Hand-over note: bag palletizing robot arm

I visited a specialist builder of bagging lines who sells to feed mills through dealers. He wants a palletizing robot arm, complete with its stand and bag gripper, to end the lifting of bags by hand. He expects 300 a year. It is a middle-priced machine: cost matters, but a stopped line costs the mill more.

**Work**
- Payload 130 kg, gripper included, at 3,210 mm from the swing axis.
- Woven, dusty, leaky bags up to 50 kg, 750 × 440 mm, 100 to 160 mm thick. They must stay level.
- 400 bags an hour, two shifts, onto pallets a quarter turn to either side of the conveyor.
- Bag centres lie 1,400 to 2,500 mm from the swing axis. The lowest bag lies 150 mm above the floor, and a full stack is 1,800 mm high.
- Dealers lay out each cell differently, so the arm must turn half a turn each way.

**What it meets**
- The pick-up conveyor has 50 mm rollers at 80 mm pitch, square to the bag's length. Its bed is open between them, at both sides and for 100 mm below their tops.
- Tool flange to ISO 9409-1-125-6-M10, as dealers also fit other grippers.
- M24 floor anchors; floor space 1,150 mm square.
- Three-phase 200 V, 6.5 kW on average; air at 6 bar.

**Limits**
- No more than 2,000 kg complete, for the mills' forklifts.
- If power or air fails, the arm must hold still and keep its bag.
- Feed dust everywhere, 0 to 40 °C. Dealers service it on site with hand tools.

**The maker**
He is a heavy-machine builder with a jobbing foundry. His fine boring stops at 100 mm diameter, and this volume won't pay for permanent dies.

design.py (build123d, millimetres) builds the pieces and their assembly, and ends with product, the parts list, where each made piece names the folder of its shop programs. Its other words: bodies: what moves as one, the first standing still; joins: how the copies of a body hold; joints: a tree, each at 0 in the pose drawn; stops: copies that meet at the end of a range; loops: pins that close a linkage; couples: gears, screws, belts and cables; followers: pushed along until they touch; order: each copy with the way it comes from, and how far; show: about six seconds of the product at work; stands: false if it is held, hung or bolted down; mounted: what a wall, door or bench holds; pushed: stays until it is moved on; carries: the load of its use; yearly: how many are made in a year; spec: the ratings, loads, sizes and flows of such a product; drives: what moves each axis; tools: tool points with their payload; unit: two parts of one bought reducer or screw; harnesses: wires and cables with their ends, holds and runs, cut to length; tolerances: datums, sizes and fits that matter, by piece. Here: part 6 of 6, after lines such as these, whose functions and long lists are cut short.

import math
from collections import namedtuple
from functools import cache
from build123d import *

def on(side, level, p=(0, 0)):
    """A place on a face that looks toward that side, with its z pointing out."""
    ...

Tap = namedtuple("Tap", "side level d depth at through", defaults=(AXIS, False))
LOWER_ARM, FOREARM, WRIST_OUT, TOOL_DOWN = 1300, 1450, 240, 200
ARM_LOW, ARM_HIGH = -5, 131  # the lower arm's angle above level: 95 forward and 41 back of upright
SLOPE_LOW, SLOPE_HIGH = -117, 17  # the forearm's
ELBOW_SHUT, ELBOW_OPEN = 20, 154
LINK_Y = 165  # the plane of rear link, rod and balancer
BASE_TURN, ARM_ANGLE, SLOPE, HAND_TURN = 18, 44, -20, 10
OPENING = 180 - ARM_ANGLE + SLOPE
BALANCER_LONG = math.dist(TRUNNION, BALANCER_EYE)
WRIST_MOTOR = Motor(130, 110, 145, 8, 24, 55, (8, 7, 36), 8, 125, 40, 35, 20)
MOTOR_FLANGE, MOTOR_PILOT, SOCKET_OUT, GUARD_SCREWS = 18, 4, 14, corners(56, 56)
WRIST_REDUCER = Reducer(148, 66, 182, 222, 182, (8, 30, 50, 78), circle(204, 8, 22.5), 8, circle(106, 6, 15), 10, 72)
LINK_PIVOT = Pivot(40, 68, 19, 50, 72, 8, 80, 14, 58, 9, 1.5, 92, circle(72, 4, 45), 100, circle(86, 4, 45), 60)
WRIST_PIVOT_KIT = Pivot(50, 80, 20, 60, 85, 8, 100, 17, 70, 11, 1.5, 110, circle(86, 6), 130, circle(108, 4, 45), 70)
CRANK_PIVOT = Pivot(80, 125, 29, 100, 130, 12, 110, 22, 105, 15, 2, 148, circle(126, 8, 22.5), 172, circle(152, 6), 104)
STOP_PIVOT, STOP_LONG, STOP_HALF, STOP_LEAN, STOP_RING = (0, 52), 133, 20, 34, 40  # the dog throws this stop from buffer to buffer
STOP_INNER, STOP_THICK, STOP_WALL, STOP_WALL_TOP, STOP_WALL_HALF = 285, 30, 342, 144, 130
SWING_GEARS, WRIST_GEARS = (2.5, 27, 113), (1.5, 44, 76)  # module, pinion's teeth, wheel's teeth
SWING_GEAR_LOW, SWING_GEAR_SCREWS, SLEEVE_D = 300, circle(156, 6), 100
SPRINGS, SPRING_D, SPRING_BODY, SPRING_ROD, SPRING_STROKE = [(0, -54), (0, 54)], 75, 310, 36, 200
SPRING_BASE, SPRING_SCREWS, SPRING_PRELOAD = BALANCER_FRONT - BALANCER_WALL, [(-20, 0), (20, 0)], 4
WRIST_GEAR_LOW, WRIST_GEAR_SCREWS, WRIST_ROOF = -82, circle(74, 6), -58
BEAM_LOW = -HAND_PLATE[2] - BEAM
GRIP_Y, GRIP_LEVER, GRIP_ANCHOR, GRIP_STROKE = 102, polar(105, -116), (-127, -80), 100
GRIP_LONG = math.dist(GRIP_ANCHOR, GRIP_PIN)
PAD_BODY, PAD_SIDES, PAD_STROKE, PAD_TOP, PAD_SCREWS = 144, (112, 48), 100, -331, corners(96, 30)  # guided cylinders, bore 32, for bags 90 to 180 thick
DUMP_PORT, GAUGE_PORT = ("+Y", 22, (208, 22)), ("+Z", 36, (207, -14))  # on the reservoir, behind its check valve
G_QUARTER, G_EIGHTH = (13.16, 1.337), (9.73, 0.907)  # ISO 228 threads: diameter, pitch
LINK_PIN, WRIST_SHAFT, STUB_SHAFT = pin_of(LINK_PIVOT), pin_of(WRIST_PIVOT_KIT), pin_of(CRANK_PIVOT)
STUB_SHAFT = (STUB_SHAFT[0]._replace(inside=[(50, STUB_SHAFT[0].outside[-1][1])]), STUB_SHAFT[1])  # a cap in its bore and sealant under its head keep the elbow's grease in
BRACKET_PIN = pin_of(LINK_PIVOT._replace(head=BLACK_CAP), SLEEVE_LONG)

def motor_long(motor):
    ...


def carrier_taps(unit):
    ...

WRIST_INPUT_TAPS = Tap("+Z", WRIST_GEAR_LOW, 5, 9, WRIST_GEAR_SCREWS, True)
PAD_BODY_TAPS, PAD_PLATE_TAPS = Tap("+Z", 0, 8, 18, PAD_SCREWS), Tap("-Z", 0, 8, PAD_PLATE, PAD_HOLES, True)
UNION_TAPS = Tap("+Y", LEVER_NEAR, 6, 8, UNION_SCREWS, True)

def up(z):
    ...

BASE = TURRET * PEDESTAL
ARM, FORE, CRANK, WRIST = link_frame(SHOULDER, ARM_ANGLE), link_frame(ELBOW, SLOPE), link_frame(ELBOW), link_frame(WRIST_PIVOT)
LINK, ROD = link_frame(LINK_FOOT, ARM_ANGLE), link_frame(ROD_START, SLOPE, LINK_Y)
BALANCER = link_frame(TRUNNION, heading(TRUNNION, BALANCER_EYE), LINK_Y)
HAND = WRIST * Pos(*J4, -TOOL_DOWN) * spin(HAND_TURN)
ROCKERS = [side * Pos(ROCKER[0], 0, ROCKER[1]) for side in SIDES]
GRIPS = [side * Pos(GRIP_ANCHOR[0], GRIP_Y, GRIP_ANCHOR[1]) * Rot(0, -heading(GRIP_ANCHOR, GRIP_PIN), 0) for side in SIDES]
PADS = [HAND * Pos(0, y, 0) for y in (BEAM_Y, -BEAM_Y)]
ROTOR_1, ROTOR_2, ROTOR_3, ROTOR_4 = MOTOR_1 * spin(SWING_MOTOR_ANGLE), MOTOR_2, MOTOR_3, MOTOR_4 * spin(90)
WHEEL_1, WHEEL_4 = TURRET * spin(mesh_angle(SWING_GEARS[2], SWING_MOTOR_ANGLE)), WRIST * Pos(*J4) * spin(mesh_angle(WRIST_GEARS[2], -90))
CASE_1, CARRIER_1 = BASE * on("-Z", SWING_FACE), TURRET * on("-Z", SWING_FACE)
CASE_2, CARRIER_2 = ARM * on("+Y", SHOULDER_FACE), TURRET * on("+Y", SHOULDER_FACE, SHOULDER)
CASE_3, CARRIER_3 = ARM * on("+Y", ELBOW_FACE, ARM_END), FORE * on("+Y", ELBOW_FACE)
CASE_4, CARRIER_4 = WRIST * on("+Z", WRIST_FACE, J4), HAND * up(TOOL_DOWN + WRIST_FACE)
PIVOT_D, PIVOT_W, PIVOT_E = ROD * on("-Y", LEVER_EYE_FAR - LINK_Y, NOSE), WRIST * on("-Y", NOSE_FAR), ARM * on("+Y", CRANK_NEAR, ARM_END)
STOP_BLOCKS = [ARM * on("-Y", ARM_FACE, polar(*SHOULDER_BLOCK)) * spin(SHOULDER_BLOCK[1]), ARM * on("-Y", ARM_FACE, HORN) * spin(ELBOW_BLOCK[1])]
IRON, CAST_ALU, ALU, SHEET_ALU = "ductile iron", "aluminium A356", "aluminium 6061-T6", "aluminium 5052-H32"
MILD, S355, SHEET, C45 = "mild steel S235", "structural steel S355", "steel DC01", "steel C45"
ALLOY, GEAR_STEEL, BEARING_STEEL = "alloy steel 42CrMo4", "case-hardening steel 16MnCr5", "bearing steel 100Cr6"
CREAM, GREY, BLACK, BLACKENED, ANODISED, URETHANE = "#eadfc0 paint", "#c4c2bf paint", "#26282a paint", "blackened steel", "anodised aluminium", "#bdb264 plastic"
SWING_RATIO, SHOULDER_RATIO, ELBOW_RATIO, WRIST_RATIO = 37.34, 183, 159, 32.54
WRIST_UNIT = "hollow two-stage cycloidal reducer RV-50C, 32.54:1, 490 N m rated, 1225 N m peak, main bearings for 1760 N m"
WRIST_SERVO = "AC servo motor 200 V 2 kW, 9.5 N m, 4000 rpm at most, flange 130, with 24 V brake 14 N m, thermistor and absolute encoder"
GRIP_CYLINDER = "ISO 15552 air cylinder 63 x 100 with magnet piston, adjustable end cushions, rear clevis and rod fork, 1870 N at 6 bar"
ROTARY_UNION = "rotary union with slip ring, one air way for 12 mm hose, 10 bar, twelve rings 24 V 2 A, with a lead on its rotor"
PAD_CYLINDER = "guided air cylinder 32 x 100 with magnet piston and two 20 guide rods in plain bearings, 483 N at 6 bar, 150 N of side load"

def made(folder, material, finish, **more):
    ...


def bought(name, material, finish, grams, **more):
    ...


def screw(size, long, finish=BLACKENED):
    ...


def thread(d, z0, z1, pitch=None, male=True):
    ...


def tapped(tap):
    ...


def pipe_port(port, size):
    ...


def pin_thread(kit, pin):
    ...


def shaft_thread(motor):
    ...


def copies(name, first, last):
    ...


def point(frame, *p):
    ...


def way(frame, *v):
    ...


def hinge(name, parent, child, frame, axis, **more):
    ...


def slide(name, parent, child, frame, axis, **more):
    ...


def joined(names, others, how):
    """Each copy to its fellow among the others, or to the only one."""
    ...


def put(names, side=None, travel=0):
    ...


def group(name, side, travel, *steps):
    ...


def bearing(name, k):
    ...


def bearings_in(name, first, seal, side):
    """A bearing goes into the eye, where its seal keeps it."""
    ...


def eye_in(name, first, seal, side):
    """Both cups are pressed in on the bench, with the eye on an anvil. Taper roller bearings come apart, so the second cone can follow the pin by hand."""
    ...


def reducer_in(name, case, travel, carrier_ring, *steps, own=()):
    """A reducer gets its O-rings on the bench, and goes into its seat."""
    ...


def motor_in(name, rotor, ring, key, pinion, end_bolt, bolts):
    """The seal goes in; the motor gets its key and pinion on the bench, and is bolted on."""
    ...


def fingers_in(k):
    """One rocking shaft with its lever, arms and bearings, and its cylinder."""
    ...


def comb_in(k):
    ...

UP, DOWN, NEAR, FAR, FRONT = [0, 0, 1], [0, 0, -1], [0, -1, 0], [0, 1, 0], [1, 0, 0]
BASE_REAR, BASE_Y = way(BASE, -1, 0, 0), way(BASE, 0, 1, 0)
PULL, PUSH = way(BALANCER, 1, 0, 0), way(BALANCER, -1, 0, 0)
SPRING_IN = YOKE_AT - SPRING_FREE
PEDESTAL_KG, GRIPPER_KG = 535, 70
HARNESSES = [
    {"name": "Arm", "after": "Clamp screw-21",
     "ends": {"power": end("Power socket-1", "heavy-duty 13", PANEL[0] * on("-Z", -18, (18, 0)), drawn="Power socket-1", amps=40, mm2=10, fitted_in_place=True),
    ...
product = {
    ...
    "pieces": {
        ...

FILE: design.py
        "Motor guard": made("motor_guard", SHEET, BLACK),
        "Forearm plate": made("forearm_plate", MILD, BLACK),
        "Cable guard": made("cable_guard", SHEET, BLACK),
        "Crank": made("crank", IRON, CREAM),
        "Rear link": made("rear_link", IRON, CREAM),
        "Forearm rod": made("forearm_rod", CAST_ALU, CREAM),
        "Wrist housing": made("wrist_housing", CAST_ALU, CREAM),
        "Bracket pin": made("bracket_pin", ALLOY, BLACKENED, threads=pin_thread(LINK_PIVOT, BRACKET_PIN)),
        "Link bearing outer ring": bought("taper roller bearing 32008, 40 x 68 x 19", BEARING_STEEL, "ground steel", 89),
        "Link bearing inner ring": bought("taper roller bearing 32008, 40 x 68 x 19", BEARING_STEEL, "ground steel", 181),
        "Link seal": bought("rotary shaft seal 50 x 72 x 8, type A, nbr", "rubber NBR", "black rubber", 37),
        "Link spacer": made("link_spacer", C45, "ground steel"),
        "Link shim": bought("pack of steel shim rings 40 x 48, in steps of 0.02", "steel", "steel", 4),
        "Link lock nut": bought("self-locking bearing nut KM8, M40 x 1.5", "steel", "steel", 85, threads=[thread(LINK_PIVOT.bore, 0, LINK_PIVOT.nut_wide, LINK_PIVOT.pitch, False)]),
        "Pivot sleeve": made("pivot_sleeve", ALLOY, BLACKENED),
        "Link pin": made("link_pin", ALLOY, BLACKENED, threads=pin_thread(LINK_PIVOT, LINK_PIN)),
        "Link cap": made("link_cap", ALU, BLACK),
        "Cap screw": screw(5, 12),
        "Wrist shaft": made("wrist_shaft", ALLOY, BLACKENED, threads=pin_thread(WRIST_PIVOT_KIT, WRIST_SHAFT)),
        "Wrist bearing outer ring": bought("taper roller bearing 32010, 50 x 80 x 20", BEARING_STEEL, "ground steel", 120),
        "Wrist bearing inner ring": bought("taper roller bearing 32010, 50 x 80 x 20", BEARING_STEEL, "ground steel", 250),
        "Wrist seal": bought("rotary shaft seal 60 x 85 x 8, type A, nbr", "rubber NBR", "black rubber", 48),
        "Wrist spacer": made("wrist_spacer", C45, "ground steel"),
        "Wrist shim": bought("pack of steel shim rings 50 x 58, in steps of 0.02", "steel", "steel", 5),
        "Wrist lock nut": bought("self-locking bearing nut KM10, M50 x 1.5", "steel", "steel", 140, threads=[thread(WRIST_PIVOT_KIT.bore, 0, WRIST_PIVOT_KIT.nut_wide, WRIST_PIVOT_KIT.pitch, False)]),
        "Wrist cap": made("wrist_cap", ALU, BLACK),
        "Stub shaft": made("stub_shaft", ALLOY, BLACKENED, threads=pin_thread(CRANK_PIVOT, STUB_SHAFT)),
        "Crank bearing outer ring": bought("taper roller bearing 32016, 80 x 125 x 29", BEARING_STEEL, "ground steel", 420),
        "Crank bearing inner ring": bought("taper roller bearing 32016, 80 x 125 x 29", BEARING_STEEL, "ground steel", 860),
        "Crank seal": bought("rotary shaft seal 100 x 130 x 12, type A, nbr", "rubber NBR", "black rubber", 130),
        "Crank spacer": made("crank_spacer", C45, "ground steel"),
        "Crank shim": bought("pack of steel shim rings 80 x 88, in steps of 0.02", "steel", "steel", 8),

        "Crank lock nut": bought("self-locking bearing nut KM16, M80 x 2", "steel", "steel", 400, threads=[thread(CRANK_PIVOT.bore, 0, CRANK_PIVOT.nut_wide, CRANK_PIVOT.pitch, False)]),
        "Crank cap": made("crank_cap", ALU, BLACK),
        "Stub shaft end cap": bought("rubber-coated sealing cap 50 x 7, nbr", "rubber NBR", "black rubber", 16),
        "Wrist reducer case": bought(WRIST_UNIT, "steel", CREAM, 6000),
        "Wrist main bearing": bought(WRIST_UNIT, BEARING_STEEL, "ground steel", 600),
        "Wrist reducer carrier": bought(WRIST_UNIT, "steel", "steel", 6600, threads=tapped(carrier_taps(WRIST_REDUCER))),
        "Wrist reducer input": bought(WRIST_UNIT, "steel", "steel", 800, threads=tapped(WRIST_INPUT_TAPS)),
        "Wrist case bolt": screw(8, 35),
        "Wrist carrier bolt": screw(10, 35),
        "Wrist motor stator": bought(WRIST_SERVO, "steel", BLACK, 4800),
        "Wrist motor brake": bought(WRIST_SERVO, "steel", BLACK, 1600),
        "Wrist motor encoder": bought(WRIST_SERVO, "aluminium", BLACK, 400, threads=tapped(Tap("+Z", motor_long(WRIST_MOTOR), 5, 10, GUARD_SCREWS))),
        "Wrist motor rotor": bought(WRIST_SERVO, "steel", "steel", 2400, threads=shaft_thread(WRIST_MOTOR)),
        "Wrist case O-ring": bought("O-ring 187 x 2, nbr 70", "rubber NBR", "black rubber", 2.3),
        "Wrist carrier O-ring": bought("O-ring 72 x 2, nbr 70", "rubber NBR", "black rubber", 0.9),
        "Wrist motor bolt": screw(8, 30),
        "Wrist motor key": bought("parallel key DIN6885 A 8 x 7 x 36", "steel", "steel", 15),
        "Wrist pinion bolt, thread lock": screw(8, 25),
        "Wrist input seal": bought("rotary shaft seal 70 x 90 x 10, type A, fkm", "rubber FKM", "black rubber", 45),
        "Wrist gear": made("wrist_gear", GEAR_STEEL, "ground steel"),
        "Wrist gear screw, thread lock": screw(5, 25),
        "Wrist pinion": made("wrist_pinion", GEAR_STEEL, "ground steel"),
        "Tool flange": made("tool_flange", C45, BLACKENED),
        "Sleeve seal": bought("rotary shaft seal 40 x 55 x 7, type A, nbr", "rubber NBR", "black rubber", 18),
        "Wrist sleeve": made("wrist_sleeve", C45, BLACKENED),
        "Rotary union rotor": bought(ROTARY_UNION, "steel", "steel", 230),
        "Rotary union stator": bought(ROTARY_UNION, "aluminium", BLACK, 260, threads=tapped(UNION_TAPS)),
        "Union set screw": {"bought": "ISO4026 M4x4"},
        "Union screw": screw(6, 30),
        "Grease nipple": bought("grease nipple DIN 71412 A, M10 x 1.5", "steel", "zinc steel", 8, threads=[thread(10, 0, -7)]),
        "Drain plug": bought("screw plug with collar, M10 x 1.5", "steel", "zinc steel", 8, threads=[thread(10, 0, -8)]),
        "Trunk clamp": bought("hinged cable clamp, bore 36", "PA6", "black plastic", 38),
        "Clamp screw": screw(6, 20),
        "Bundle clamp": bought("hinged cable clamp, bore 39", "PA6", "black plastic", 38),
        "Conduit clamp": bought("hinged cable clamp, bore 48", "PA6", "black plastic", 48),
        "Cable clamp": bought("hinged cable clamp, bore 21", "PA6", "black plastic", 20),
        "Hand plate": made("hand_plate", ALU, ANODISED),
        "Centring ring": made("centring_ring", ALU, "aluminium"),
        "Tool dowel": {"bought": "ISO2338 10x20"},
        "Tool bolt": screw(10, 35),
        "Hose tray": made("hose_tray", SHEET_ALU, "aluminium"),
        "Hose ring": made("hose_ring", SHEET_ALU, "aluminium"),
        "Air reservoir": bought("air reservoir 0.7 l, 16 bar, with foot, inlet check valve and two spare ports", "stainless steel", "stainless steel", 900,
                                threads=[pipe_port(DUMP_PORT, G_QUARTER), pipe_port(GAUGE_PORT, G_EIGHTH)]),
        "Dump valve": bought("mini ball valve G1/4, male and female, with T handle", "brass", "nickel", 69, threads=[thread(G_QUARTER[0], 0, -9, G_QUARTER[1]), thread(G_QUARTER[0], 33, 24, G_QUARTER[1], False)]),
        "Silencer": bought("sintered exhaust silencer G1/4", "bronze", "bronze", 16, threads=[thread(G_QUARTER[0], 0, -7, G_QUARTER[1])]),
        "Pressure gauge": bought("back entry pressure gauge 40, 10 bar, G1/8", "brass", "black plastic", 60, threads=[thread(G_EIGHTH[0], 0, -8, G_EIGHTH[1])]),
        "Hose clamp": bought("hinged cable clamp, bore 12", "PA6", "black plastic", 17),
        "Hose clamp screw": screw(6, 25),
        "Cross beam": made("cross_beam", ALU, ANODISED),
        "Beam screw": screw(8, 30),
        "Side rail": made("side_rail", ALU, ANODISED),
        "Rail screw": screw(8, 65),
        "Bearing block": made("bearing_block", ALU, ANODISED),
        "Bearing block screw": screw(8, 80),
        "Bearing plug": bought("ribbed rubber plug for a 40 hole", "rubber NBR", "black rubber", 18),
        "Rocker bearing outer ring": bought("deep groove ball bearing 6005-2RS, 25 x 47 x 12, sealed on both sides", BEARING_STEEL, "ground steel", 55),
        "Cylinder lug": made("cylinder_lug", ALU, ANODISED),
        "Lug screw": screw(8, 20),
        "Cylinder pin": bought("shoulder screw ISO 7379, 16 x 70, M12, 12.9", "steel", BLACKENED, 160, threads=[thread(12, -70, -88)]),
        "Cylinder pin nut": {"bought": "ISO7040 M12"},
        "Grip cylinder": bought(GRIP_CYLINDER, "aluminium", ANODISED, 2050),
        "Grip cylinder rod": bought(GRIP_CYLINDER, "steel", "chrome", 1000),
        "Rocking shaft": made("rocking_shaft", C45, "zinc steel"),
        "Rocker key": bought("parallel key DIN6885 A 8 x 7 x 25", "steel", "steel", 10),
        "Rocker lever": made("rocker_lever", S355, "zinc steel"),
        "Lever set screw": {"bought": "ISO4026 M6x10"},
        "Fork pin": bought("shoulder screw ISO 7379, 16 x 35, M12, 12.9", "steel", BLACKENED, 105, threads=[thread(12, -35, -53)]),
        "Fork pin washer": {"bought": "ISO7089 M16"},
        "Finger arm": made("finger_arm", ALU, ANODISED),
        "Rocker spacer": made("rocker_spacer", ALU, "aluminium"),
        "Rocker bearing inner ring": bought("deep groove ball bearing 6005-2RS, 25 x 47 x 12, sealed on both sides", BEARING_STEEL, "ground steel", 25),
        "Comb bar": made("comb_bar", ALU, ANODISED),
        "Comb screw": screw(8, 35),
        "Tine": made("tine", "stainless steel 304", "polished stainless steel"),
        "Tine pin": bought("slotted spring pin ISO 8752, 6 x 40, stainless", "stainless steel", "stainless steel", 5),
        "Pad post": made("pad_post", ALU, "aluminium"),
        "Post screw": screw(12, 65),
        "Side pad": made("side_pad", SHEET_ALU, "aluminium"),
        "Side pad screw": screw(8, 20),
        "Pad cylinder": bought(PAD_CYLINDER, "aluminium", ANODISED, 1750, threads=tapped(PAD_BODY_TAPS)),
        "Pad cylinder rod": bought(PAD_CYLINDER, "steel", "chrome", 1600, threads=tapped(PAD_PLATE_TAPS)),
        "Cylinder screw": screw(8, 55),
        "Top pad": made("top_pad", SHEET_ALU, "aluminium"),
        "Top pad screw": {"bought": "ISO7380 M8x16"},
        "Cylinder switch": bought("clip-in magnetic cylinder switch for a 5 slot, 24 V DC PNP, with lead and M8 plug", "PA6", "black plastic", 2),
        "Valve block": bought("valve manifold, two 5/2 valves with two coils each, 24 V DC 1 W, 1200 l/min, each with two meter-out throttles, "
                              "with pressure switch, five M8 switch inputs, silencers and a relieving 4 bar regulator for the pad",
                              "aluminium", ANODISED, 680),
        "Valve screw": screw(6, 60),
    },
    "bodies": {
        "base": ["Base-1"],
        "swing stop": ["Swing stop-1"],
        "turret": ["Swing reducer carrier-1", *copies("Swing carrier bolt", 1, 18), "Swing motor stator-1", "Swing motor brake-1", "Swing motor encoder-1",
            "Swing carrier O-ring-1", *copies("Flange O-ring", 1, 3), *copies("Motor bolt", 1, 8), "Swing input seal-1", *copies("Gear bearing outer ring", 1, 2),
            "Turret-1", "Swing sleeve-1", "Sleeve O-ring-1", "Swing dog-1", *copies("Dog bolt", 1, 4), "Link bracket-1", "Bracket dowel-1", "Bracket spring pin-1",
            *copies("Bracket bolt", 1, 6), *copies("Board standoff", 1, 4), "Battery board-1", *copies("Board screw", 1, 4), "Battery grommet-1",
            "Battery cover-1", *copies("Panel screw", 5, 8), *copies("Harness bracket", 1, 2), *copies("Bracket screw", 1, 4), "Shoulder reducer carrier-1",
            *copies("Shoulder carrier bolt", 1, 12), "Shoulder motor stator-1", "Shoulder motor brake-1", "Shoulder motor encoder-1", "Shoulder input seal-1",
            *copies("Trunnion", 1, 2), *copies("Pin screw", 1, 12), "Motor guard-1", *copies("Panel screw", 17, 20), "Bracket pin-1",
            *copies("Link bearing inner ring", 1, 2), "Link spacer-1", "Link lock nut-1", "Pivot sleeve-1", *copies("Grease nipple", 1, 2), "Drain plug-1", "Trunk clamp-1",
            *copies("Clamp screw", 1, 4), "Bundle clamp-1", *copies("Cable clamp", 1, 2), *copies("Clamp screw", 11, 14), *copies("Reducer dowel", 1, 2),
            *copies("Dog dowel", 1, 2), "Pinion bearing-1", *copies("Sleeve guard", 1, 2), *copies("Trunnion bearing inner ring", 1, 2), "Drain plug-5",
            "Grease nipple-5", "Drain plug-7", "Link shim-1"],
        "swing gear": ["Swing reducer input-1", "Swing gear-1", *copies("Gear screw, thread lock", 1, 6), *copies("Gear bearing inner ring", 1, 2)],
        "swing rotor": ["Swing motor rotor-1", "Motor key-1", "Pinion bolt, thread lock-1", "Swing pinion-1"],
        "lower arm": ["Shoulder reducer case-1", *copies("Shoulder main bearing", 1, 2), *copies("Shoulder case bolt", 1, 24), "Shoulder case O-ring-1", "Lower arm-1",
            *copies("Arm cover", 1, 2), *copies("Panel screw", 9, 16), *copies("Stop block", 1, 2), *copies("Block bolt", 1, 8), *copies("Buffer", 1, 4),
            "Eye bearing inner ring-1", "Eye spacer-1", "Eye pin-1", "Eye pin screw, thread lock-1", "Elbow reducer case-1", *copies("Elbow main bearing", 1, 2),
            *copies("Elbow case bolt", 1, 24), "Elbow case O-ring-1", "Stub shaft-1", *copies("Pin screw", 31, 38), *copies("Crank bearing inner ring", 1, 2),
            "Crank spacer-1", "Crank lock nut-1", "Stub shaft end cap-1", "Crank shim-1", *copies("Drain plug", 2, 3), "Bundle clamp-2",
            *copies("Clamp screw", 5, 6), "Reducer dowel-3", *copies("Stop dowel", 1, 2), "Window plug-1", *copies("Index plate", 1, 2), *copies("Index screw", 1, 2)],
        "shoulder rotor": ["Shoulder reducer input-1", "Shoulder motor rotor-1", "Motor key-2", "Pinion bolt, thread lock-2"],
        "balancer": ["Balancer housing-1", "Balancer cover-1", *copies("Plate screw", 5, 8), *copies("Trunnion bearing outer ring", 1, 2), "Rod bush-1", "Spring plate-1",
            *copies("Spring plate screw", 1, 8), *copies("Gas spring tube", 1, 2), *copies("Spring screw", 1, 4), *copies("Charging valve", 1, 2), *copies("Hole plug", 1, 4)],
        "balancer rod": [*copies("Gas spring rod", 1, 2), "Yoke-1", *copies("Yoke screw", 1, 2), "Pull rod-1", "Pull rod nut, thread lock-1", "Pull eye-1",
            "Eye bearing outer ring-1"],
        "forearm": ["Elbow reducer carrier-1", *copies("Elbow carrier bolt", 1, 12), "Elbow motor stator-1", "Elbow motor brake-1", "Elbow motor encoder-1",
            *copies("Flange O-ring", 4, 5), *copies("Motor bolt", 9, 12), "Elbow input seal-1", "Forearm-1", "Motor guard-2", *copies("Panel screw", 21, 28),
            "Forearm plate-1", *copies("Plate screw", 9, 12), "Cable guard-1", *copies("Wrist bearing outer ring", 1, 2), "Wrist seal-1", "Wrist cap-1",
            *copies("Cap screw", 13, 16), "Conduit clamp-2", *copies("Clamp screw", 9, 10), *copies("Cable clamp", 3, 5), *copies("Clamp screw", 15, 20),
            *copies("Elbow washer", 1, 12), "Reducer dowel-4", "Grease nipple-3", *copies("Buffer", 5, 7)],
        "elbow rotor": ["Elbow reducer input-1", "Elbow motor rotor-1", "Motor key-3", "Pinion bolt, thread lock-3"],
        "crank": ["Crank-1", *copies("Link pin", 1, 2), *copies("Pin screw", 13, 20), *copies("Link bearing inner ring", 3, 6), *copies("Link lock nut", 2, 3),
            *copies("Link spacer", 2, 3), *copies("Link shim", 2, 3), *copies("Crank bearing outer ring", 1, 2), "Crank seal-1", "Crank cap-1", *copies("Cap screw", 17, 22), "Conduit clamp-1",
            *copies("Clamp screw", 7, 8)],
        "rear link": ["Rear link-1", *copies("Link bearing outer ring", 1, 4), *copies("Link seal", 1, 3), "Link cap-1", *copies("Cap screw", 1, 4)],
        "rod": ["Forearm rod-1", *copies("Link bearing outer ring", 5, 6), "Link seal-4", "Link cap-2", *copies("Cap screw", 5, 8),
            "Link pin-3", *copies("Pin screw", 21, 24), *copies("Link bearing inner ring", 7, 8), "Link spacer-4", "Link shim-4", "Link lock nut-4"],
        "wrist": ["Wrist housing-1", *copies("Link bearing outer ring", 7, 8), "Link seal-5", "Link cap-3", *copies("Cap screw", 9, 12), "Wrist shaft-1",
            *copies("Pin screw", 25, 30), *copies("Wrist bearing inner ring", 1, 2), "Wrist spacer-1", "Wrist lock nut-1", "Wrist reducer case-1",
            *copies("Wrist main bearing", 1, 2), *copies("Wrist case bolt", 1, 8), "Wrist motor stator-1", "Wrist motor brake-1", "Wrist motor encoder-1",
            "Wrist case O-ring-1", "Flange O-ring-6", *copies("Wrist motor bolt", 1, 4), "Wrist input seal-1", "Sleeve seal-1", "Rotary union stator-1",
            *copies("Union screw", 1, 2), "Grease nipple-4", "Drain plug-4", "Cable clamp-6", *copies("Clamp screw", 21, 22), "Wrist shim-1"],
        "gripper": ["Wrist reducer carrier-1", *copies("Wrist carrier bolt", 1, 6), "Wrist carrier O-ring-1", "Tool flange-1", "Wrist sleeve-1", "Rotary union rotor-1",
            *copies("Union set screw", 1, 2), "Hand plate-1", "Centring ring-1", "Tool dowel-1", *copies("Tool bolt", 1, 6), "Hose tray-1", "Hose ring-1",
            *copies("Cover screw", 7, 10), *copies("Cross beam", 1, 2), *copies("Beam screw", 1, 8), *copies("Side rail", 1, 2), *copies("Rail screw", 1, 8),
            *copies("Bearing block", 1, 4), *copies("Bearing block screw", 1, 8), *copies("Bearing plug", 1, 4), *copies("Rocker bearing outer ring", 1, 4),
            *copies("Cylinder lug", 1, 2), *copies("Lug screw", 1, 4), *copies("Cylinder pin", 1, 2), *copies("Cylinder pin nut", 1, 2), *copies("Pad post", 1, 4),
            *copies("Side pad", 1, 2), *copies("Side pad screw", 1, 4), *copies("Pad cylinder", 1, 2), *copies("Cylinder screw", 1, 8), "Valve block-1",
            *copies("Valve screw", 1, 2), *copies("Post screw", 1, 4), "Air reservoir-1", *copies("Plate screw", 13, 14), "Drain plug-6", *copies("Hose clamp", 1, 3),
            *copies("Hose clamp screw", 1, 6), "Dump valve-1", "Silencer-1", "Pressure gauge-1", "Cylinder switch-5"],
        "wrist gear": ["Wrist reducer input-1", "Wrist gear-1", *copies("Wrist gear screw, thread lock", 1, 6)],
        "wrist rotor": ["Wrist motor rotor-1", "Wrist motor key-1", "Wrist pinion bolt, thread lock-1", "Wrist pinion-1"],
        "right cylinder": ["Grip cylinder-1", *copies("Cylinder switch", 1, 2)],
        "right piston": ["Grip cylinder rod-1"],
        "right fingers": ["Rocking shaft-1", *copies("Rocker key", 1, 3), "Rocker lever-1", "Lever set screw-1", "Fork pin-1", "Cylinder pin nut-3", "Fork pin washer-1",
            *copies("Finger arm", 1, 2), *copies("Rocker spacer", 1, 2), *copies("Rocker bearing inner ring", 1, 2), "Comb bar-1", *copies("Comb screw", 1, 4),
            *copies("Tine", 1, 10), *copies("Tine pin", 1, 10)],
        "left cylinder": ["Grip cylinder-2", *copies("Cylinder switch", 3, 4)],
        "left piston": ["Grip cylinder rod-2"],
        "left fingers": ["Rocking shaft-2", *copies("Rocker key", 4, 6), "Rocker lever-2", "Lever set screw-2", "Fork pin-2", "Cylinder pin nut-4", "Fork pin washer-2",
            *copies("Finger arm", 3, 4), *copies("Rocker spacer", 3, 4), *copies("Rocker bearing inner ring", 3, 4), "Comb bar-2", *copies("Comb screw", 5, 8),
            *copies("Tine", 11, 20), *copies("Tine pin", 11, 20)],
        "top pad": [*copies("Pad cylinder rod", 1, 2), "Top pad-1", *copies("Top pad screw", 1, 4)],
    },
    "joins": [
        # Every screw on what moves, and the pull eye, go in with medium thread lock; only some of their names say so
        # MAG fillet welds; the hose ring is TIG welded
        *joined(copies("Pedestal leg", 1, 4), copies("Pedestal foot", 1, 4), "weld"), *joined(copies("Pedestal leg", 1, 4) + copies("Pedestal rail", 5, 8), ["Pedestal top-1"], "weld"),
        *[[f"Pedestal rail-{k + 1}", f"Pedestal leg-{(k + end) % 4 + 1}", "weld"] for k in range(8) for end in (0, 1)],
        *joined(["Box foot-1", "Box flange-1"], ["Connector box-1"], "weld"), ["Hose ring-1", "Hose tray-1", "weld"],
        *joined(copies("Base dowel", 1, 2), ["Pedestal top-1"], "press"), ["Lead grommet-1", "Base-1", "press"], ["Strain relief bush-1", "Box foot-1", "press"],
        *joined(copies("Stop ring", 1, 2), copies("Stop pin", 2, 3), "press"),
        *joined(["Bracket dowel-1", "Bracket spring pin-1", "Swing sleeve-1", "Swing input seal-1", "Shoulder input seal-1", "Battery grommet-1"], ["Turret-1"], "press"),
        *joined(copies("Gear bearing inner ring", 1, 2), ["Swing reducer input-1"], "press"), ["Gear bearing outer ring-1", "Swing reducer carrier-1", "press"], ["Pinion bearing-1", "Turret-1", "press"],
        *joined(copies("Reducer dowel", 1, 4), ["Swing reducer carrier-1", "Turret-1", "Shoulder reducer case-1", "Elbow reducer carrier-1"], "press"),
        *joined(copies("Dog dowel", 1, 2) + copies("Stop dowel", 1, 2), ["Swing dog-1", "Lower arm-1"], "press"), *joined(copies("Sleeve guard", 1, 2), ["Swing sleeve-1"], "press"),
        ["Window plug-1", "Lower arm-1", "press"], ["Rod bush-1", "Spring plate-1", "press"],
        *joined(copies("Trunnion bearing outer ring", 1, 2) + copies("Hole plug", 1, 4), ["Balancer housing-1"], "press"), *joined(copies("Trunnion bearing inner ring", 1, 2), copies("Trunnion", 1, 2), "press"),
        ["Eye bearing outer ring-1", "Pull eye-1", "press"], *joined(["Lower arm-1", "Eye bearing inner ring-1"], ["Eye pin-1"], "press"),
        *joined(copies("Link bearing outer ring", 1, 4) + copies("Link seal", 1, 3), ["Rear link-1"], "press"),
        *joined([*copies("Link bearing outer ring", 5, 6), "Link seal-4"], ["Forearm rod-1"], "press"),
        *joined([*copies("Link bearing outer ring", 7, 8), "Link seal-5", "Wrist input seal-1", "Sleeve seal-1"], ["Wrist housing-1"], "press"),
        *joined([*copies("Wrist bearing outer ring", 1, 2), "Wrist seal-1", "Elbow input seal-1"], ["Forearm-1"], "press"),
        *joined([*copies("Crank bearing outer ring", 1, 2), "Crank seal-1"], ["Crank-1"], "press"), ["Stub shaft end cap-1", "Stub shaft-1", "press"],
        ["Wrist sleeve-1", "Tool flange-1", "press"], *joined(["Centring ring-1", "Tool dowel-1"], ["Hand plate-1"], "press"),
        *joined(copies("Bearing plug", 1, 4), copies("Bearing block", 1, 4), "press"), *joined(copies("Rocker bearing outer ring", 1, 4), copies("Bearing block", 1, 4), "press"),
        *joined(copies("Rocker bearing inner ring", 1, 4), copies("Rocking shaft", 1, 2), "press"), *joined(copies("Tine pin", 1, 20), copies("Comb bar", 1, 2), "press"),
        *joined(copies("Cylinder switch", 1, 4), copies("Grip cylinder", 1, 2), "clamp"), ["Cylinder switch-5", "Pad cylinder-1", "clamp"],
    ],
    "joints": [
        hinge("swing", "base", "turret", CARRIER_1, UP, range=[BASE_TURN - 180, BASE_TURN + 180]),
        # The buffers of shoulder and elbow lie 2 degrees beyond each end of these ranges, and 1 beyond the shut elbow.
        # The forearm's buffers and the controller also limit its slope, which ties the two ranges together
        hinge("shoulder", "turret", "lower arm", ARM, NEAR, range=[ARM_LOW - ARM_ANGLE, ARM_HIGH - ARM_ANGLE], after={"elbow": SLOPE_HIGH - SLOPE - ARM_HIGH + ARM_ANGLE + 1}),
        hinge("elbow", "lower arm", "forearm", FORE, NEAR, range=[ELBOW_SHUT - OPENING, ELBOW_OPEN - OPENING]),
        hinge("wrist pivot", "forearm", "wrist", PIVOT_W * up(WRIST_PIVOT_KIT.wide / 2), NEAR),
        hinge("flange", "wrist", "gripper", CARRIER_4, UP, range=[-360 - HAND_TURN, 360 - HAND_TURN]),
        hinge("crank", "lower arm", "crank", PIVOT_E * up(CRANK_PIVOT.wide / 2), NEAR),
        hinge("rear link", "turret", "rear link", LINK * Pos(0, LINK_Y, 0), NEAR),
        hinge("rod", "crank", "rod", ROD, NEAR),
        hinge("balancer", "turret", "balancer", BALANCER, NEAR),
        slide("balancer rod", "balancer", "balancer rod", BALANCER * Pos(SPRING_BASE, 0, 0), PULL, range=[-SPRING_IN, SPRING_STROKE - SPRING_IN]),
        hinge("swing stop", "base", "swing stop", BASE * on("+Y", STOP_INNER + STOP_THICK / 2, STOP_PIVOT), BASE_Y, range=[-2 * STOP_LEAN, 0]),
        hinge("swing gear", "turret", "swing gear", WHEEL_1 * up(SWING_GEAR_LOW), UP),
        hinge("swing rotor", "turret", "swing rotor", ROTOR_1, UP),
        hinge("shoulder rotor", "turret", "shoulder rotor", ROTOR_2, NEAR),
        hinge("elbow rotor", "forearm", "elbow rotor", ROTOR_3, NEAR),
        hinge("wrist gear", "wrist", "wrist gear", WHEEL_4 * up(WRIST_GEAR_LOW), UP),
        hinge("wrist rotor", "wrist", "wrist rotor", ROTOR_4, UP),
        *[joint for side, rocker, grip in zip(("right", "left"), ROCKERS, GRIPS) for joint in (
            hinge(f"{side} fingers", "gripper", f"{side} fingers", rocker, way(rocker, 0, -1, 0)),
            hinge(f"{side} cylinder", "gripper", f"{side} cylinder", grip, way(grip, 0, -1, 0)),
            slide(f"{side} grip", f"{side} cylinder", f"{side} piston", grip * Pos(200, 0, 0), way(grip, 1, 0, 0), range=[0, GRIP_STROKE]))],
        slide("top pad", "gripper", "top pad", PADS[0] * up(BEAM_LOW - PAD_BODY), UP, range=[0, PAD_STROKE]),
    ],
    "loops": [
        {"between": ["rear link", "crank"], "at": point(LINK, LOWER_ARM, LINK_Y, 0), "axis": NEAR},
        {"between": ["rod", "wrist"], "at": point(PIVOT_D, 0, 0, LINK_PIVOT.wide / 2), "axis": NEAR},
        {"between": ["balancer rod", "lower arm"], "at": point(BALANCER, BALANCER_LONG, 0, 0), "axis": NEAR},
        *[{"between": [f"{side} piston", f"{side} fingers"], "at": point(grip, GRIP_LONG, 0, 0), "axis": way(grip, 0, 1, 0)} for side, grip in zip(("right", "left"), GRIPS)],
    ],
    "couples": [
        {"follows": "swing gear", "drive": "swing", "ratio": SWING_RATIO - 1, "between": ["Swing reducer input-1", "Swing reducer carrier-1"], "unit": True},
        {"follows": "swing rotor", "drive": "swing gear", "ratio": -SWING_GEARS[2] / SWING_GEARS[1], "between": ["Swing pinion-1", "Swing gear-1"]},
        {"follows": "shoulder rotor", "drive": "shoulder", "ratio": 1 - SHOULDER_RATIO, "between": ["Shoulder reducer input-1", "Shoulder reducer case-1"], "unit": True},
        {"follows": "elbow rotor", "drive": "elbow", "ratio": ELBOW_RATIO - 1, "between": ["Elbow reducer input-1", "Elbow reducer carrier-1"], "unit": True},
        {"follows": "wrist gear", "drive": "flange", "ratio": WRIST_RATIO, "between": ["Wrist reducer input-1", "Wrist reducer carrier-1"], "unit": True},
        {"follows": "wrist rotor", "drive": "wrist gear", "ratio": -WRIST_GEARS[2] / WRIST_GEARS[1], "between": ["Wrist pinion-1", "Wrist gear-1"]},
    ],
    # The dog pushes the stop over its top, and it then falls onto the other buffer by its weight
    "followers": [{"joint": "swing stop", "between": ["Swing stop-1", "Swing dog-1"], "pushed": True}],
    "stops": [
        {"joint": "swing stop", "at": 0, "between": ["Swing stop-1", "Stop ring-1"]}, {"joint": "swing stop", "at": -2 * STOP_LEAN, "between": ["Swing stop-1", "Stop ring-2"]},
        *[{"joint": f"{side} grip", "at": at, "between": [f"Grip cylinder rod-{k}", f"Grip cylinder-{k}"]} for k, side in ((1, "right"), (2, "left")) for at in (0, GRIP_STROKE)],
        *[{"joint": "top pad", "at": at, "between": ["Pad cylinder rod-1", "Pad cylinder-1"]} for at in (0, PAD_STROKE)],
    ],
    # Motor torque x ratio x 0.8 to 0.85; peaks are 2.5 times that, and stay within the reducers' ratings.
    # Each grip cylinder holds its fingers shut with 176 N m; bag, top pad and the comb's own mass ask 108 at the swing's top speed.
    # The top pad's rating is that of one of its two cylinders, at 4 bar. The valves' throttles are set to the cylinders' speeds, and locked.
    "drives": [
        {"joint": "swing", "by": ["Swing motor stator-1", "Swing motor rotor-1"], "rated": 3600, "peak": 9000, "speed": 130, "brake": True},
        {"joint": "shoulder", "by": ["Shoulder motor stator-1", "Shoulder motor rotor-1"], "rated": 7000, "peak": 17500, "speed": 115, "brake": True},
        {"joint": "elbow", "by": ["Elbow motor stator-1", "Elbow motor rotor-1"], "rated": 3800, "peak": 9600, "speed": 115, "brake": True},
        {"joint": "flange", "by": ["Wrist motor stator-1", "Wrist motor rotor-1"], "rated": 440, "peak": 1100, "speed": 400, "brake": True},
        *[{"joint": f"{side} grip", "by": [f"Grip cylinder-{k}", f"Grip cylinder rod-{k}"], "rated": 1682, "peak": 1870, "speed": 400} for k, side in ((1, "right"), (2, "left"))],
        {"joint": "top pad", "by": ["Pad cylinder-1", "Pad cylinder rod-1"], "rated": 241, "peak": 322, "speed": 300},
    ],
    "tools": [{"on": "Tool flange-1", "at": point(HAND), "payload_kg": 130}],  # gripper and bag together
    "harnesses": HARNESSES,
    "order": [
        # pedestal
        put(copies("Pedestal foot", 1, 4)), put(copies("Pedestal leg", 1, 4), UP, 50), put(copies("Pedestal rail", 1, 4), UP, 1000), put(copies("Pedestal rail", 5, 8), UP, 150),
        put(["Pedestal top-1"], UP, 50), put(copies("Base dowel", 1, 2), UP, 40),
        # base
        put(["Base-1"], UP, 60), put([*copies("Base bolt", 1, 8), *copies("Lifting eye", 1, 4)], UP, 70),
        put(copies("Stop ring", 1, 2), UP, 80), put(copies("Stop pin", 2, 3), BASE_Y, 100), put(["Swing stop-1"], UP, 120), put(["Stop pin-1"], BASE_Y, 100),
        put(["Zone switch-1"], UP, 30), put(copies("Switch screw", 1, 2), UP, 45),
        *group("connector box", BASE_Y, 60, put(["Connector box-1"]), put(["Box foot-1"], way(BASE, 0, -1, 0), 20), put(["Box flange-1"], BASE_Y, 20)),
        put([*copies("Plate screw", 1, 4), "Strain relief bush-1", "Earth washer-1"], BASE_Y, 260), put(["Earth screw-1"], BASE_Y, 260),
        # swing
        *reducer_in("Swing", CASE_1, 120, ["Swing carrier O-ring-1"], put(["Reducer dowel-1"], UP, 30), put(["Drain plug-5"], DOWN, 20)),
        put(copies("Swing case bolt", 1, 24), UP, 80), put(bearing("Gear", 1), UP, 30), put(["Swing reducer input-1"], UP, 70),
        put(["Swing gear-1"], UP, 60), put(copies("Gear screw, thread lock", 1, 6), UP, 50), put(bearing("Gear", 2), UP, 30),
        *group("turret", UP, 280, put(["Turret-1"]), put(["Swing sleeve-1"], DOWN, 120), put(["Swing dog-1"], DOWN, 120),
               put([*copies("Dog bolt", 1, 4), "Sleeve O-ring-1"], DOWN, 100), put(copies("Dog dowel", 1, 2), DOWN, 100), put(["Pinion bearing-1"], UP, 130), put(["Reducer dowel-2"], FAR, 40)),
        put(copies("Swing carrier bolt", 1, 18), DOWN, 300), put(["Sleeve guard-1"], DOWN, 200), put(["Grease nipple-1", "Drain plug-1", "Sleeve guard-2"], UP, 30),
        put(["Grease nipple-2"], FRONT, 30), put(["Grease nipple-5", "Drain plug-7"], NEAR, 30),
        *motor_in("Swing", ROTOR_1, ["Flange O-ring-1"], ["Motor key-1"], "Swing pinion-1", ["Pinion bolt, thread lock-1"], copies("Motor bolt", 1, 4)),
        # shoulder
        *group("lower arm", FAR, 450, put(["Lower arm-1"]), put(["Stub shaft-1"], NEAR, 330), put([*copies("Pin screw", 31, 38), "Stub shaft end cap-1"], NEAR, 120),
               *reducer_in("Shoulder", CASE_2, 70, ["Flange O-ring-2"], put(["Reducer dowel-3"], FAR, 90)), put(copies("Shoulder case bolt", 1, 24), NEAR, 80),
               *reducer_in("Elbow", CASE_3, 90, ["Flange O-ring-4"], put(["Reducer dowel-4"], NEAR, 40)), put(copies("Elbow case bolt", 1, 24), NEAR, 70),
               put([*copies("Stop dowel", 1, 2), "Window plug-1"], NEAR, 30), put(copies("Stop block", 1, 2), NEAR, 30), put(copies("Block bolt", 1, 8), NEAR, 80),
               *[put([f"Buffer-{2 * k + n}"], way(place, 0, side, 0), 20) for k, place in enumerate(STOP_BLOCKS) for n, side in ((1, -1), (2, 1))],
               put(copies("Index plate", 1, 2), NEAR, 30), put(copies("Index screw", 1, 2), NEAR, 30),
               put([*copies("Arm cover", 1, 2), *copies("Drain plug", 2, 3)], FAR, 30), put(copies("Panel screw", 9, 16), FAR, 30)),
        put(copies("Shoulder carrier bolt", 1, 12), NEAR, 80),
        *motor_in("Shoulder", ROTOR_2, ["Flange O-ring-3"], ["Motor key-2"], "Shoulder reducer input-1", ["Pinion bolt, thread lock-2"], copies("Motor bolt", 5, 8)),
        # Balancer. In the shop it is pinned with the lower arm upright and its nut slack; the nut then draws the springs in, and the cover goes on
        *group("balancer", PUSH, 800, put(["Balancer housing-1"]),
               *[put(names, side, 40) for k, side in ((1, NEAR), (2, FAR)) for names in (bearing("Trunnion", k), copies("Hole plug", 2 * k - 1, 2 * k))],
               *group("spring pack", PULL, 560, put(["Yoke-1"]), put(["Pull rod-1"], PULL, 50),
                      *[put([f"Gas spring tube-{k}", f"Gas spring rod-{k}"], PULL, 30) for k in (1, 2)], put([*copies("Yoke screw", 1, 2), "Pull rod nut, thread lock-1"], PUSH, 70),
                      *group("spring plate", PULL, 150, put(["Spring plate-1"]), put(["Rod bush-1"], PULL, 40)), put(copies("Spring screw", 1, 4), PULL, 50), put(copies("Charging valve", 1, 2), PULL, 50),
                      *group("pull eye", PULL, 50, put(["Pull eye-1"]), put(bearing("Eye", 1), NEAR, 50))),
               put(copies("Spring plate screw", 1, 8), PULL, 60), put(["Eye spacer-1"], NEAR, 20),
               put(["Balancer cover-1"], PUSH, 20), put(copies("Plate screw", 5, 8), PUSH, 30)),
        put(["Trunnion-1"], NEAR, 85), put(copies("Pin screw", 1, 4), NEAR, 40), put(["Trunnion-2"], FAR, 85), put(copies("Pin screw", 5, 8), FAR, 40), put(["Eye pin-1"], FAR, 130),
        put(["Eye pin screw, thread lock-1"], FAR, 130),
        put(["Bracket dowel-1", "Bracket spring pin-1"], UP, 30), put(["Link bracket-1"], UP, 150), put(copies("Bracket bolt", 1, 6), UP, 50),
        # elbow
        *group("forearm", NEAR, 250, put(["Forearm-1"]), *eye_in("Wrist", 1, 1, FAR), put(copies("Buffer", 5, 7), way(FORE, 0, 0, 1), 20), put(["Grease nipple-3"], way(FORE, 0, 0, -1), 20)),
        put(copies("Elbow washer", 1, 12), NEAR, 50), put(copies("Elbow carrier bolt", 1, 12), NEAR, 80),
        *motor_in("Elbow", ROTOR_3, ["Flange O-ring-5"], ["Motor key-3"], "Elbow reducer input-1", ["Pinion bolt, thread lock-3"], copies("Motor bolt", 9, 12)),
        *group("crank", FAR, 150, put(["Crank-1"]), *eye_in("Crank", 1, 1, NEAR)),
        put(["Crank spacer-1"], FAR, 70), put(["Crank shim-1"], FAR, 70), put(["Crank bearing inner ring-2"], FAR, 70), put(["Crank lock nut-1"], FAR, 40), put(["Crank cap-1"], FAR, 20), put(copies("Cap screw", 17, 22), FAR, 30),
        # wrist
        *group("wrist", FRONT, 250, put(["Wrist housing-1"]), *eye_in("Link", 7, 5, FAR), put(["Sleeve seal-1"], DOWN, 90),
               *reducer_in("Wrist", CASE_4, 90, ["Wrist carrier O-ring-1"], put(["Wrist gear-1"], UP, 30), put(copies("Wrist gear screw, thread lock", 1, 6), UP, 40), own=["Wrist reducer input-1"]),
               put(copies("Wrist case bolt", 1, 8), DOWN, 60),
               *group("tool flange", DOWN, 220, put(["Tool flange-1"]), put(["Wrist sleeve-1"], UP, 40), put(["Drain plug-6"], way(HAND, 0, -1, 0), 20)), put(copies("Wrist carrier bolt", 1, 6), DOWN, 60),
               put(["Grease nipple-4", "Drain plug-4"], UP, 30),
               *motor_in("Wrist", ROTOR_4, ["Flange O-ring-6"], ["Wrist motor key-1"], "Wrist pinion-1", ["Wrist pinion bolt, thread lock-1"], copies("Wrist motor bolt", 1, 4))),
        put(["Wrist shaft-1"], FAR, 200), put(copies("Pin screw", 25, 30), FAR, 40), put(["Wrist spacer-1"], NEAR, 70), put(["Wrist shim-1"], NEAR, 70), put(["Wrist bearing inner ring-2"], NEAR, 70),
        put(["Wrist lock nut-1"], NEAR, 40), put(["Wrist cap-1"], NEAR, 20), put(copies("Cap screw", 13, 16), NEAR, 30),
        # levelling links
        *group("rear link", UP, 200, put(["Rear link-1"]), *bearings_in("Link", 1, 1, NEAR), put(["Link spacer-1"], FAR, 70), put(["Link shim-1"], FAR, 70),
               *bearings_in("Link", 2, 2, FAR), *eye_in("Link", 3, 3, FAR)),

        put(["Bracket pin-1"], NEAR, 240), put(copies("Pin screw", 9, 12), NEAR, 40), put(["Pivot sleeve-1"], FAR, 110), put(["Link lock nut-1"], FAR, 30),
        *group("rod", UP, 200, put(["Forearm rod-1"]), *eye_in("Link", 5, 4, FAR)),
        put(copies("Link pin", 1, 3), FAR, 170), put([*copies("Pin screw", 13, 16), *copies("Pin screw", 17, 20), *copies("Pin screw", 21, 24)], FAR, 40),
        put(copies("Link spacer", 2, 4), NEAR, 70), put(copies("Link shim", 2, 4), NEAR, 70), *[put([f"Link bearing inner ring-{k}"], NEAR, 70) for k in (4, 6, 8)],
        put(copies("Link lock nut", 2, 4), NEAR, 30), put(copies("Link cap", 1, 3), NEAR, 20), put(copies("Cap screw", 1, 12), NEAR, 25),
        # gripper
        *group("gripper", DOWN, 150, put(["Hand plate-1"]), put(["Centring ring-1", "Tool dowel-1"], UP, 30),
               put([*copies("Cylinder lug", 1, 2), "Valve block-1"], DOWN, 20), put(copies("Lug screw", 1, 4), UP, 40), put(copies("Valve screw", 1, 2), DOWN, 80),
               *[step for k in (1, 2) for step in group(f"beam {k}", DOWN, 40, put([f"Cross beam-{k}"]), put([f"Pad cylinder-{k}", f"Pad cylinder rod-{k}"], DOWN, 20),
                                                        put(copies("Pad post", 2 * k - 1, 2 * k), DOWN, 30), put(copies("Cylinder screw", 4 * k - 3, 4 * k) + copies("Post screw", 2 * k - 1, 2 * k), UP, 90))],
               put(copies("Beam screw", 1, 8), UP, 50), put(copies("Side rail", 1, 2), DOWN, 70),
               put(copies("Rail screw", 1, 4), way(HAND, 0, 1, 0), 80), put(copies("Rail screw", 5, 8), way(HAND, 0, -1, 0), 80),
               *group("hose ring", UP, 30, put(["Hose tray-1"]), put(["Hose ring-1"], UP, 20)), put(copies("Cover screw", 7, 10), UP, 30),
               *group("reservoir", UP, 90, put(["Air reservoir-1"]), put(["Dump valve-1"], way(HAND, 0, 1, 0), 20), put(["Silencer-1"], way(HAND, 0, 1, 0), 20), put(["Pressure gauge-1"], UP, 20)),
               put(copies("Hose clamp", 1, 3), UP, 90), put(copies("Plate screw", 13, 14) + copies("Hose clamp screw", 1, 6), UP, 90), put(["Cylinder switch-5"], way(HAND, 0, -1, 0), 20),
               *fingers_in(1), *fingers_in(2), put(copies("Side pad", 1, 2), way(HAND, 0, 1, 0), 800), put(copies("Side pad screw", 1, 4), DOWN, 170),
               *comb_in(1), *comb_in(2)),
        put(copies("Tool bolt", 1, 6), DOWN, 450), put(["Top pad-1"], way(HAND, 0, 1, 0), 750), put(copies("Top pad screw", 1, 4), DOWN, 30),
        {"put": ["Rotary union rotor-1", "Rotary union stator-1"], "path": [[0, 0, 25], [400, 0, 0]]}, put(copies("Union screw", 1, 2), FAR, 45),
        put(["Union set screw-1"], way(HAND, -1, 0, 0), 20), put(["Union set screw-2"], way(HAND, 1, 0, 0), 20),
        # battery board, clamps, guards and covers
        put(copies("Board standoff", 1, 4), NEAR, 100), put(["Battery board-1"], NEAR, 100), put(copies("Board screw", 1, 4), NEAR, 100), put(["Battery grommet-1"], [-1, 0, 0], 20),
        put(["Harness bracket-1"], UP, 700), put(copies("Bracket screw", 1, 2), UP, 700),
        put(["Harness bracket-2"], FAR, 300), {"put": copies("Bracket screw", 3, 4), "path": [[0, 0, 25], [110, 0, 0], [0, 300, 0]]},
        put(["Trunk clamp-1"], FRONT, 20), put(copies("Clamp screw", 1, 2), FRONT, 30),
        put(["Bundle clamp-1", "Bundle clamp-2", "Conduit clamp-1"], FAR, 20), put([*copies("Clamp screw", 3, 4), *copies("Clamp screw", 5, 6), *copies("Clamp screw", 7, 8)], FAR, 30),
        put(["Forearm plate-1"], NEAR, 20), put(copies("Plate screw", 9, 12), NEAR, 30),
        put(["Conduit clamp-2", *copies("Cable clamp", 3, 5)], NEAR, 20), put([*copies("Clamp screw", 9, 10), *copies("Clamp screw", 15, 20)], NEAR, 350),
        put([*copies("Cable clamp", 1, 2), "Cable clamp-6"], UP, 20), put([*copies("Clamp screw", 11, 14), *copies("Clamp screw", 21, 22)], UP, 30),
        put(["Motor guard-1", "Motor guard-2", "Cable guard-1", "Battery cover-1"], NEAR, 70),
        put([*copies("Panel screw", 17, 20), *copies("Panel screw", 21, 24), *copies("Panel screw", 25, 28), *copies("Panel screw", 5, 8)], NEAR, 30),
        put(["Base cover-1"], BASE_REAR, 20), put(copies("Cover screw", 1, 6), BASE_REAR, 30), put(["Lead grommet-1"], way(BASE, 1, 0, 0), 20),
        # the harness comes with its contacts crimped on; they click into the sockets before the panel is shut
        *group("panel", BASE_Y, 40, put(["Connector panel-1"]), put(["Power socket-1", "Signal socket-1", "Air inlet-1"], BASE_Y, 40),
               put(copies("Socket screw", 1, 8), BASE_Y, 40), put(["Air inlet nut-1"], way(BASE, 0, -1, 0), 30)),
        put(copies("Panel screw", 1, 4), BASE_Y, 30),
    ],
    "show": [
        {"move": {"swing": 110, "shoulder": 25, "elbow": -35, "flange": 90}, "seconds": 1.8},
        {"move": {"shoulder": 10, "elbow": -45}, "seconds": 0.6},
        {"move": {"right grip": GRIP_STROKE, "left grip": GRIP_STROKE, "top pad": PAD_STROKE}, "seconds": 0.5},
        {"move": {"shoulder": 45, "elbow": -45}, "seconds": 0.7},
        {"move": {"swing": -72, "flange": -90}, "seconds": 2.1},
        {"move": {"shoulder": 25, "elbow": -65}, "seconds": 0.6},
        {"move": {"right grip": 0, "left grip": 0, "top pad": 0}, "seconds": 0.5},
        {"move": {"swing": 0, "shoulder": 0, "elbow": 0, "flange": 0}, "seconds": 1.4},
    ],
    "tolerances": {"together": [["Turret", "Swing dog"]]},
    "carries": [{"on": copies("Tine", 1, 20), "newtons": 500}],
    "stands": False,
    "mounted": copies("Pedestal foot", 1, 4),
    "spec": {"grams": 1000 * (1175 + PEDESTAL_KG + GRIPPER_KG), "volts": 200, "watts": 6500},
}
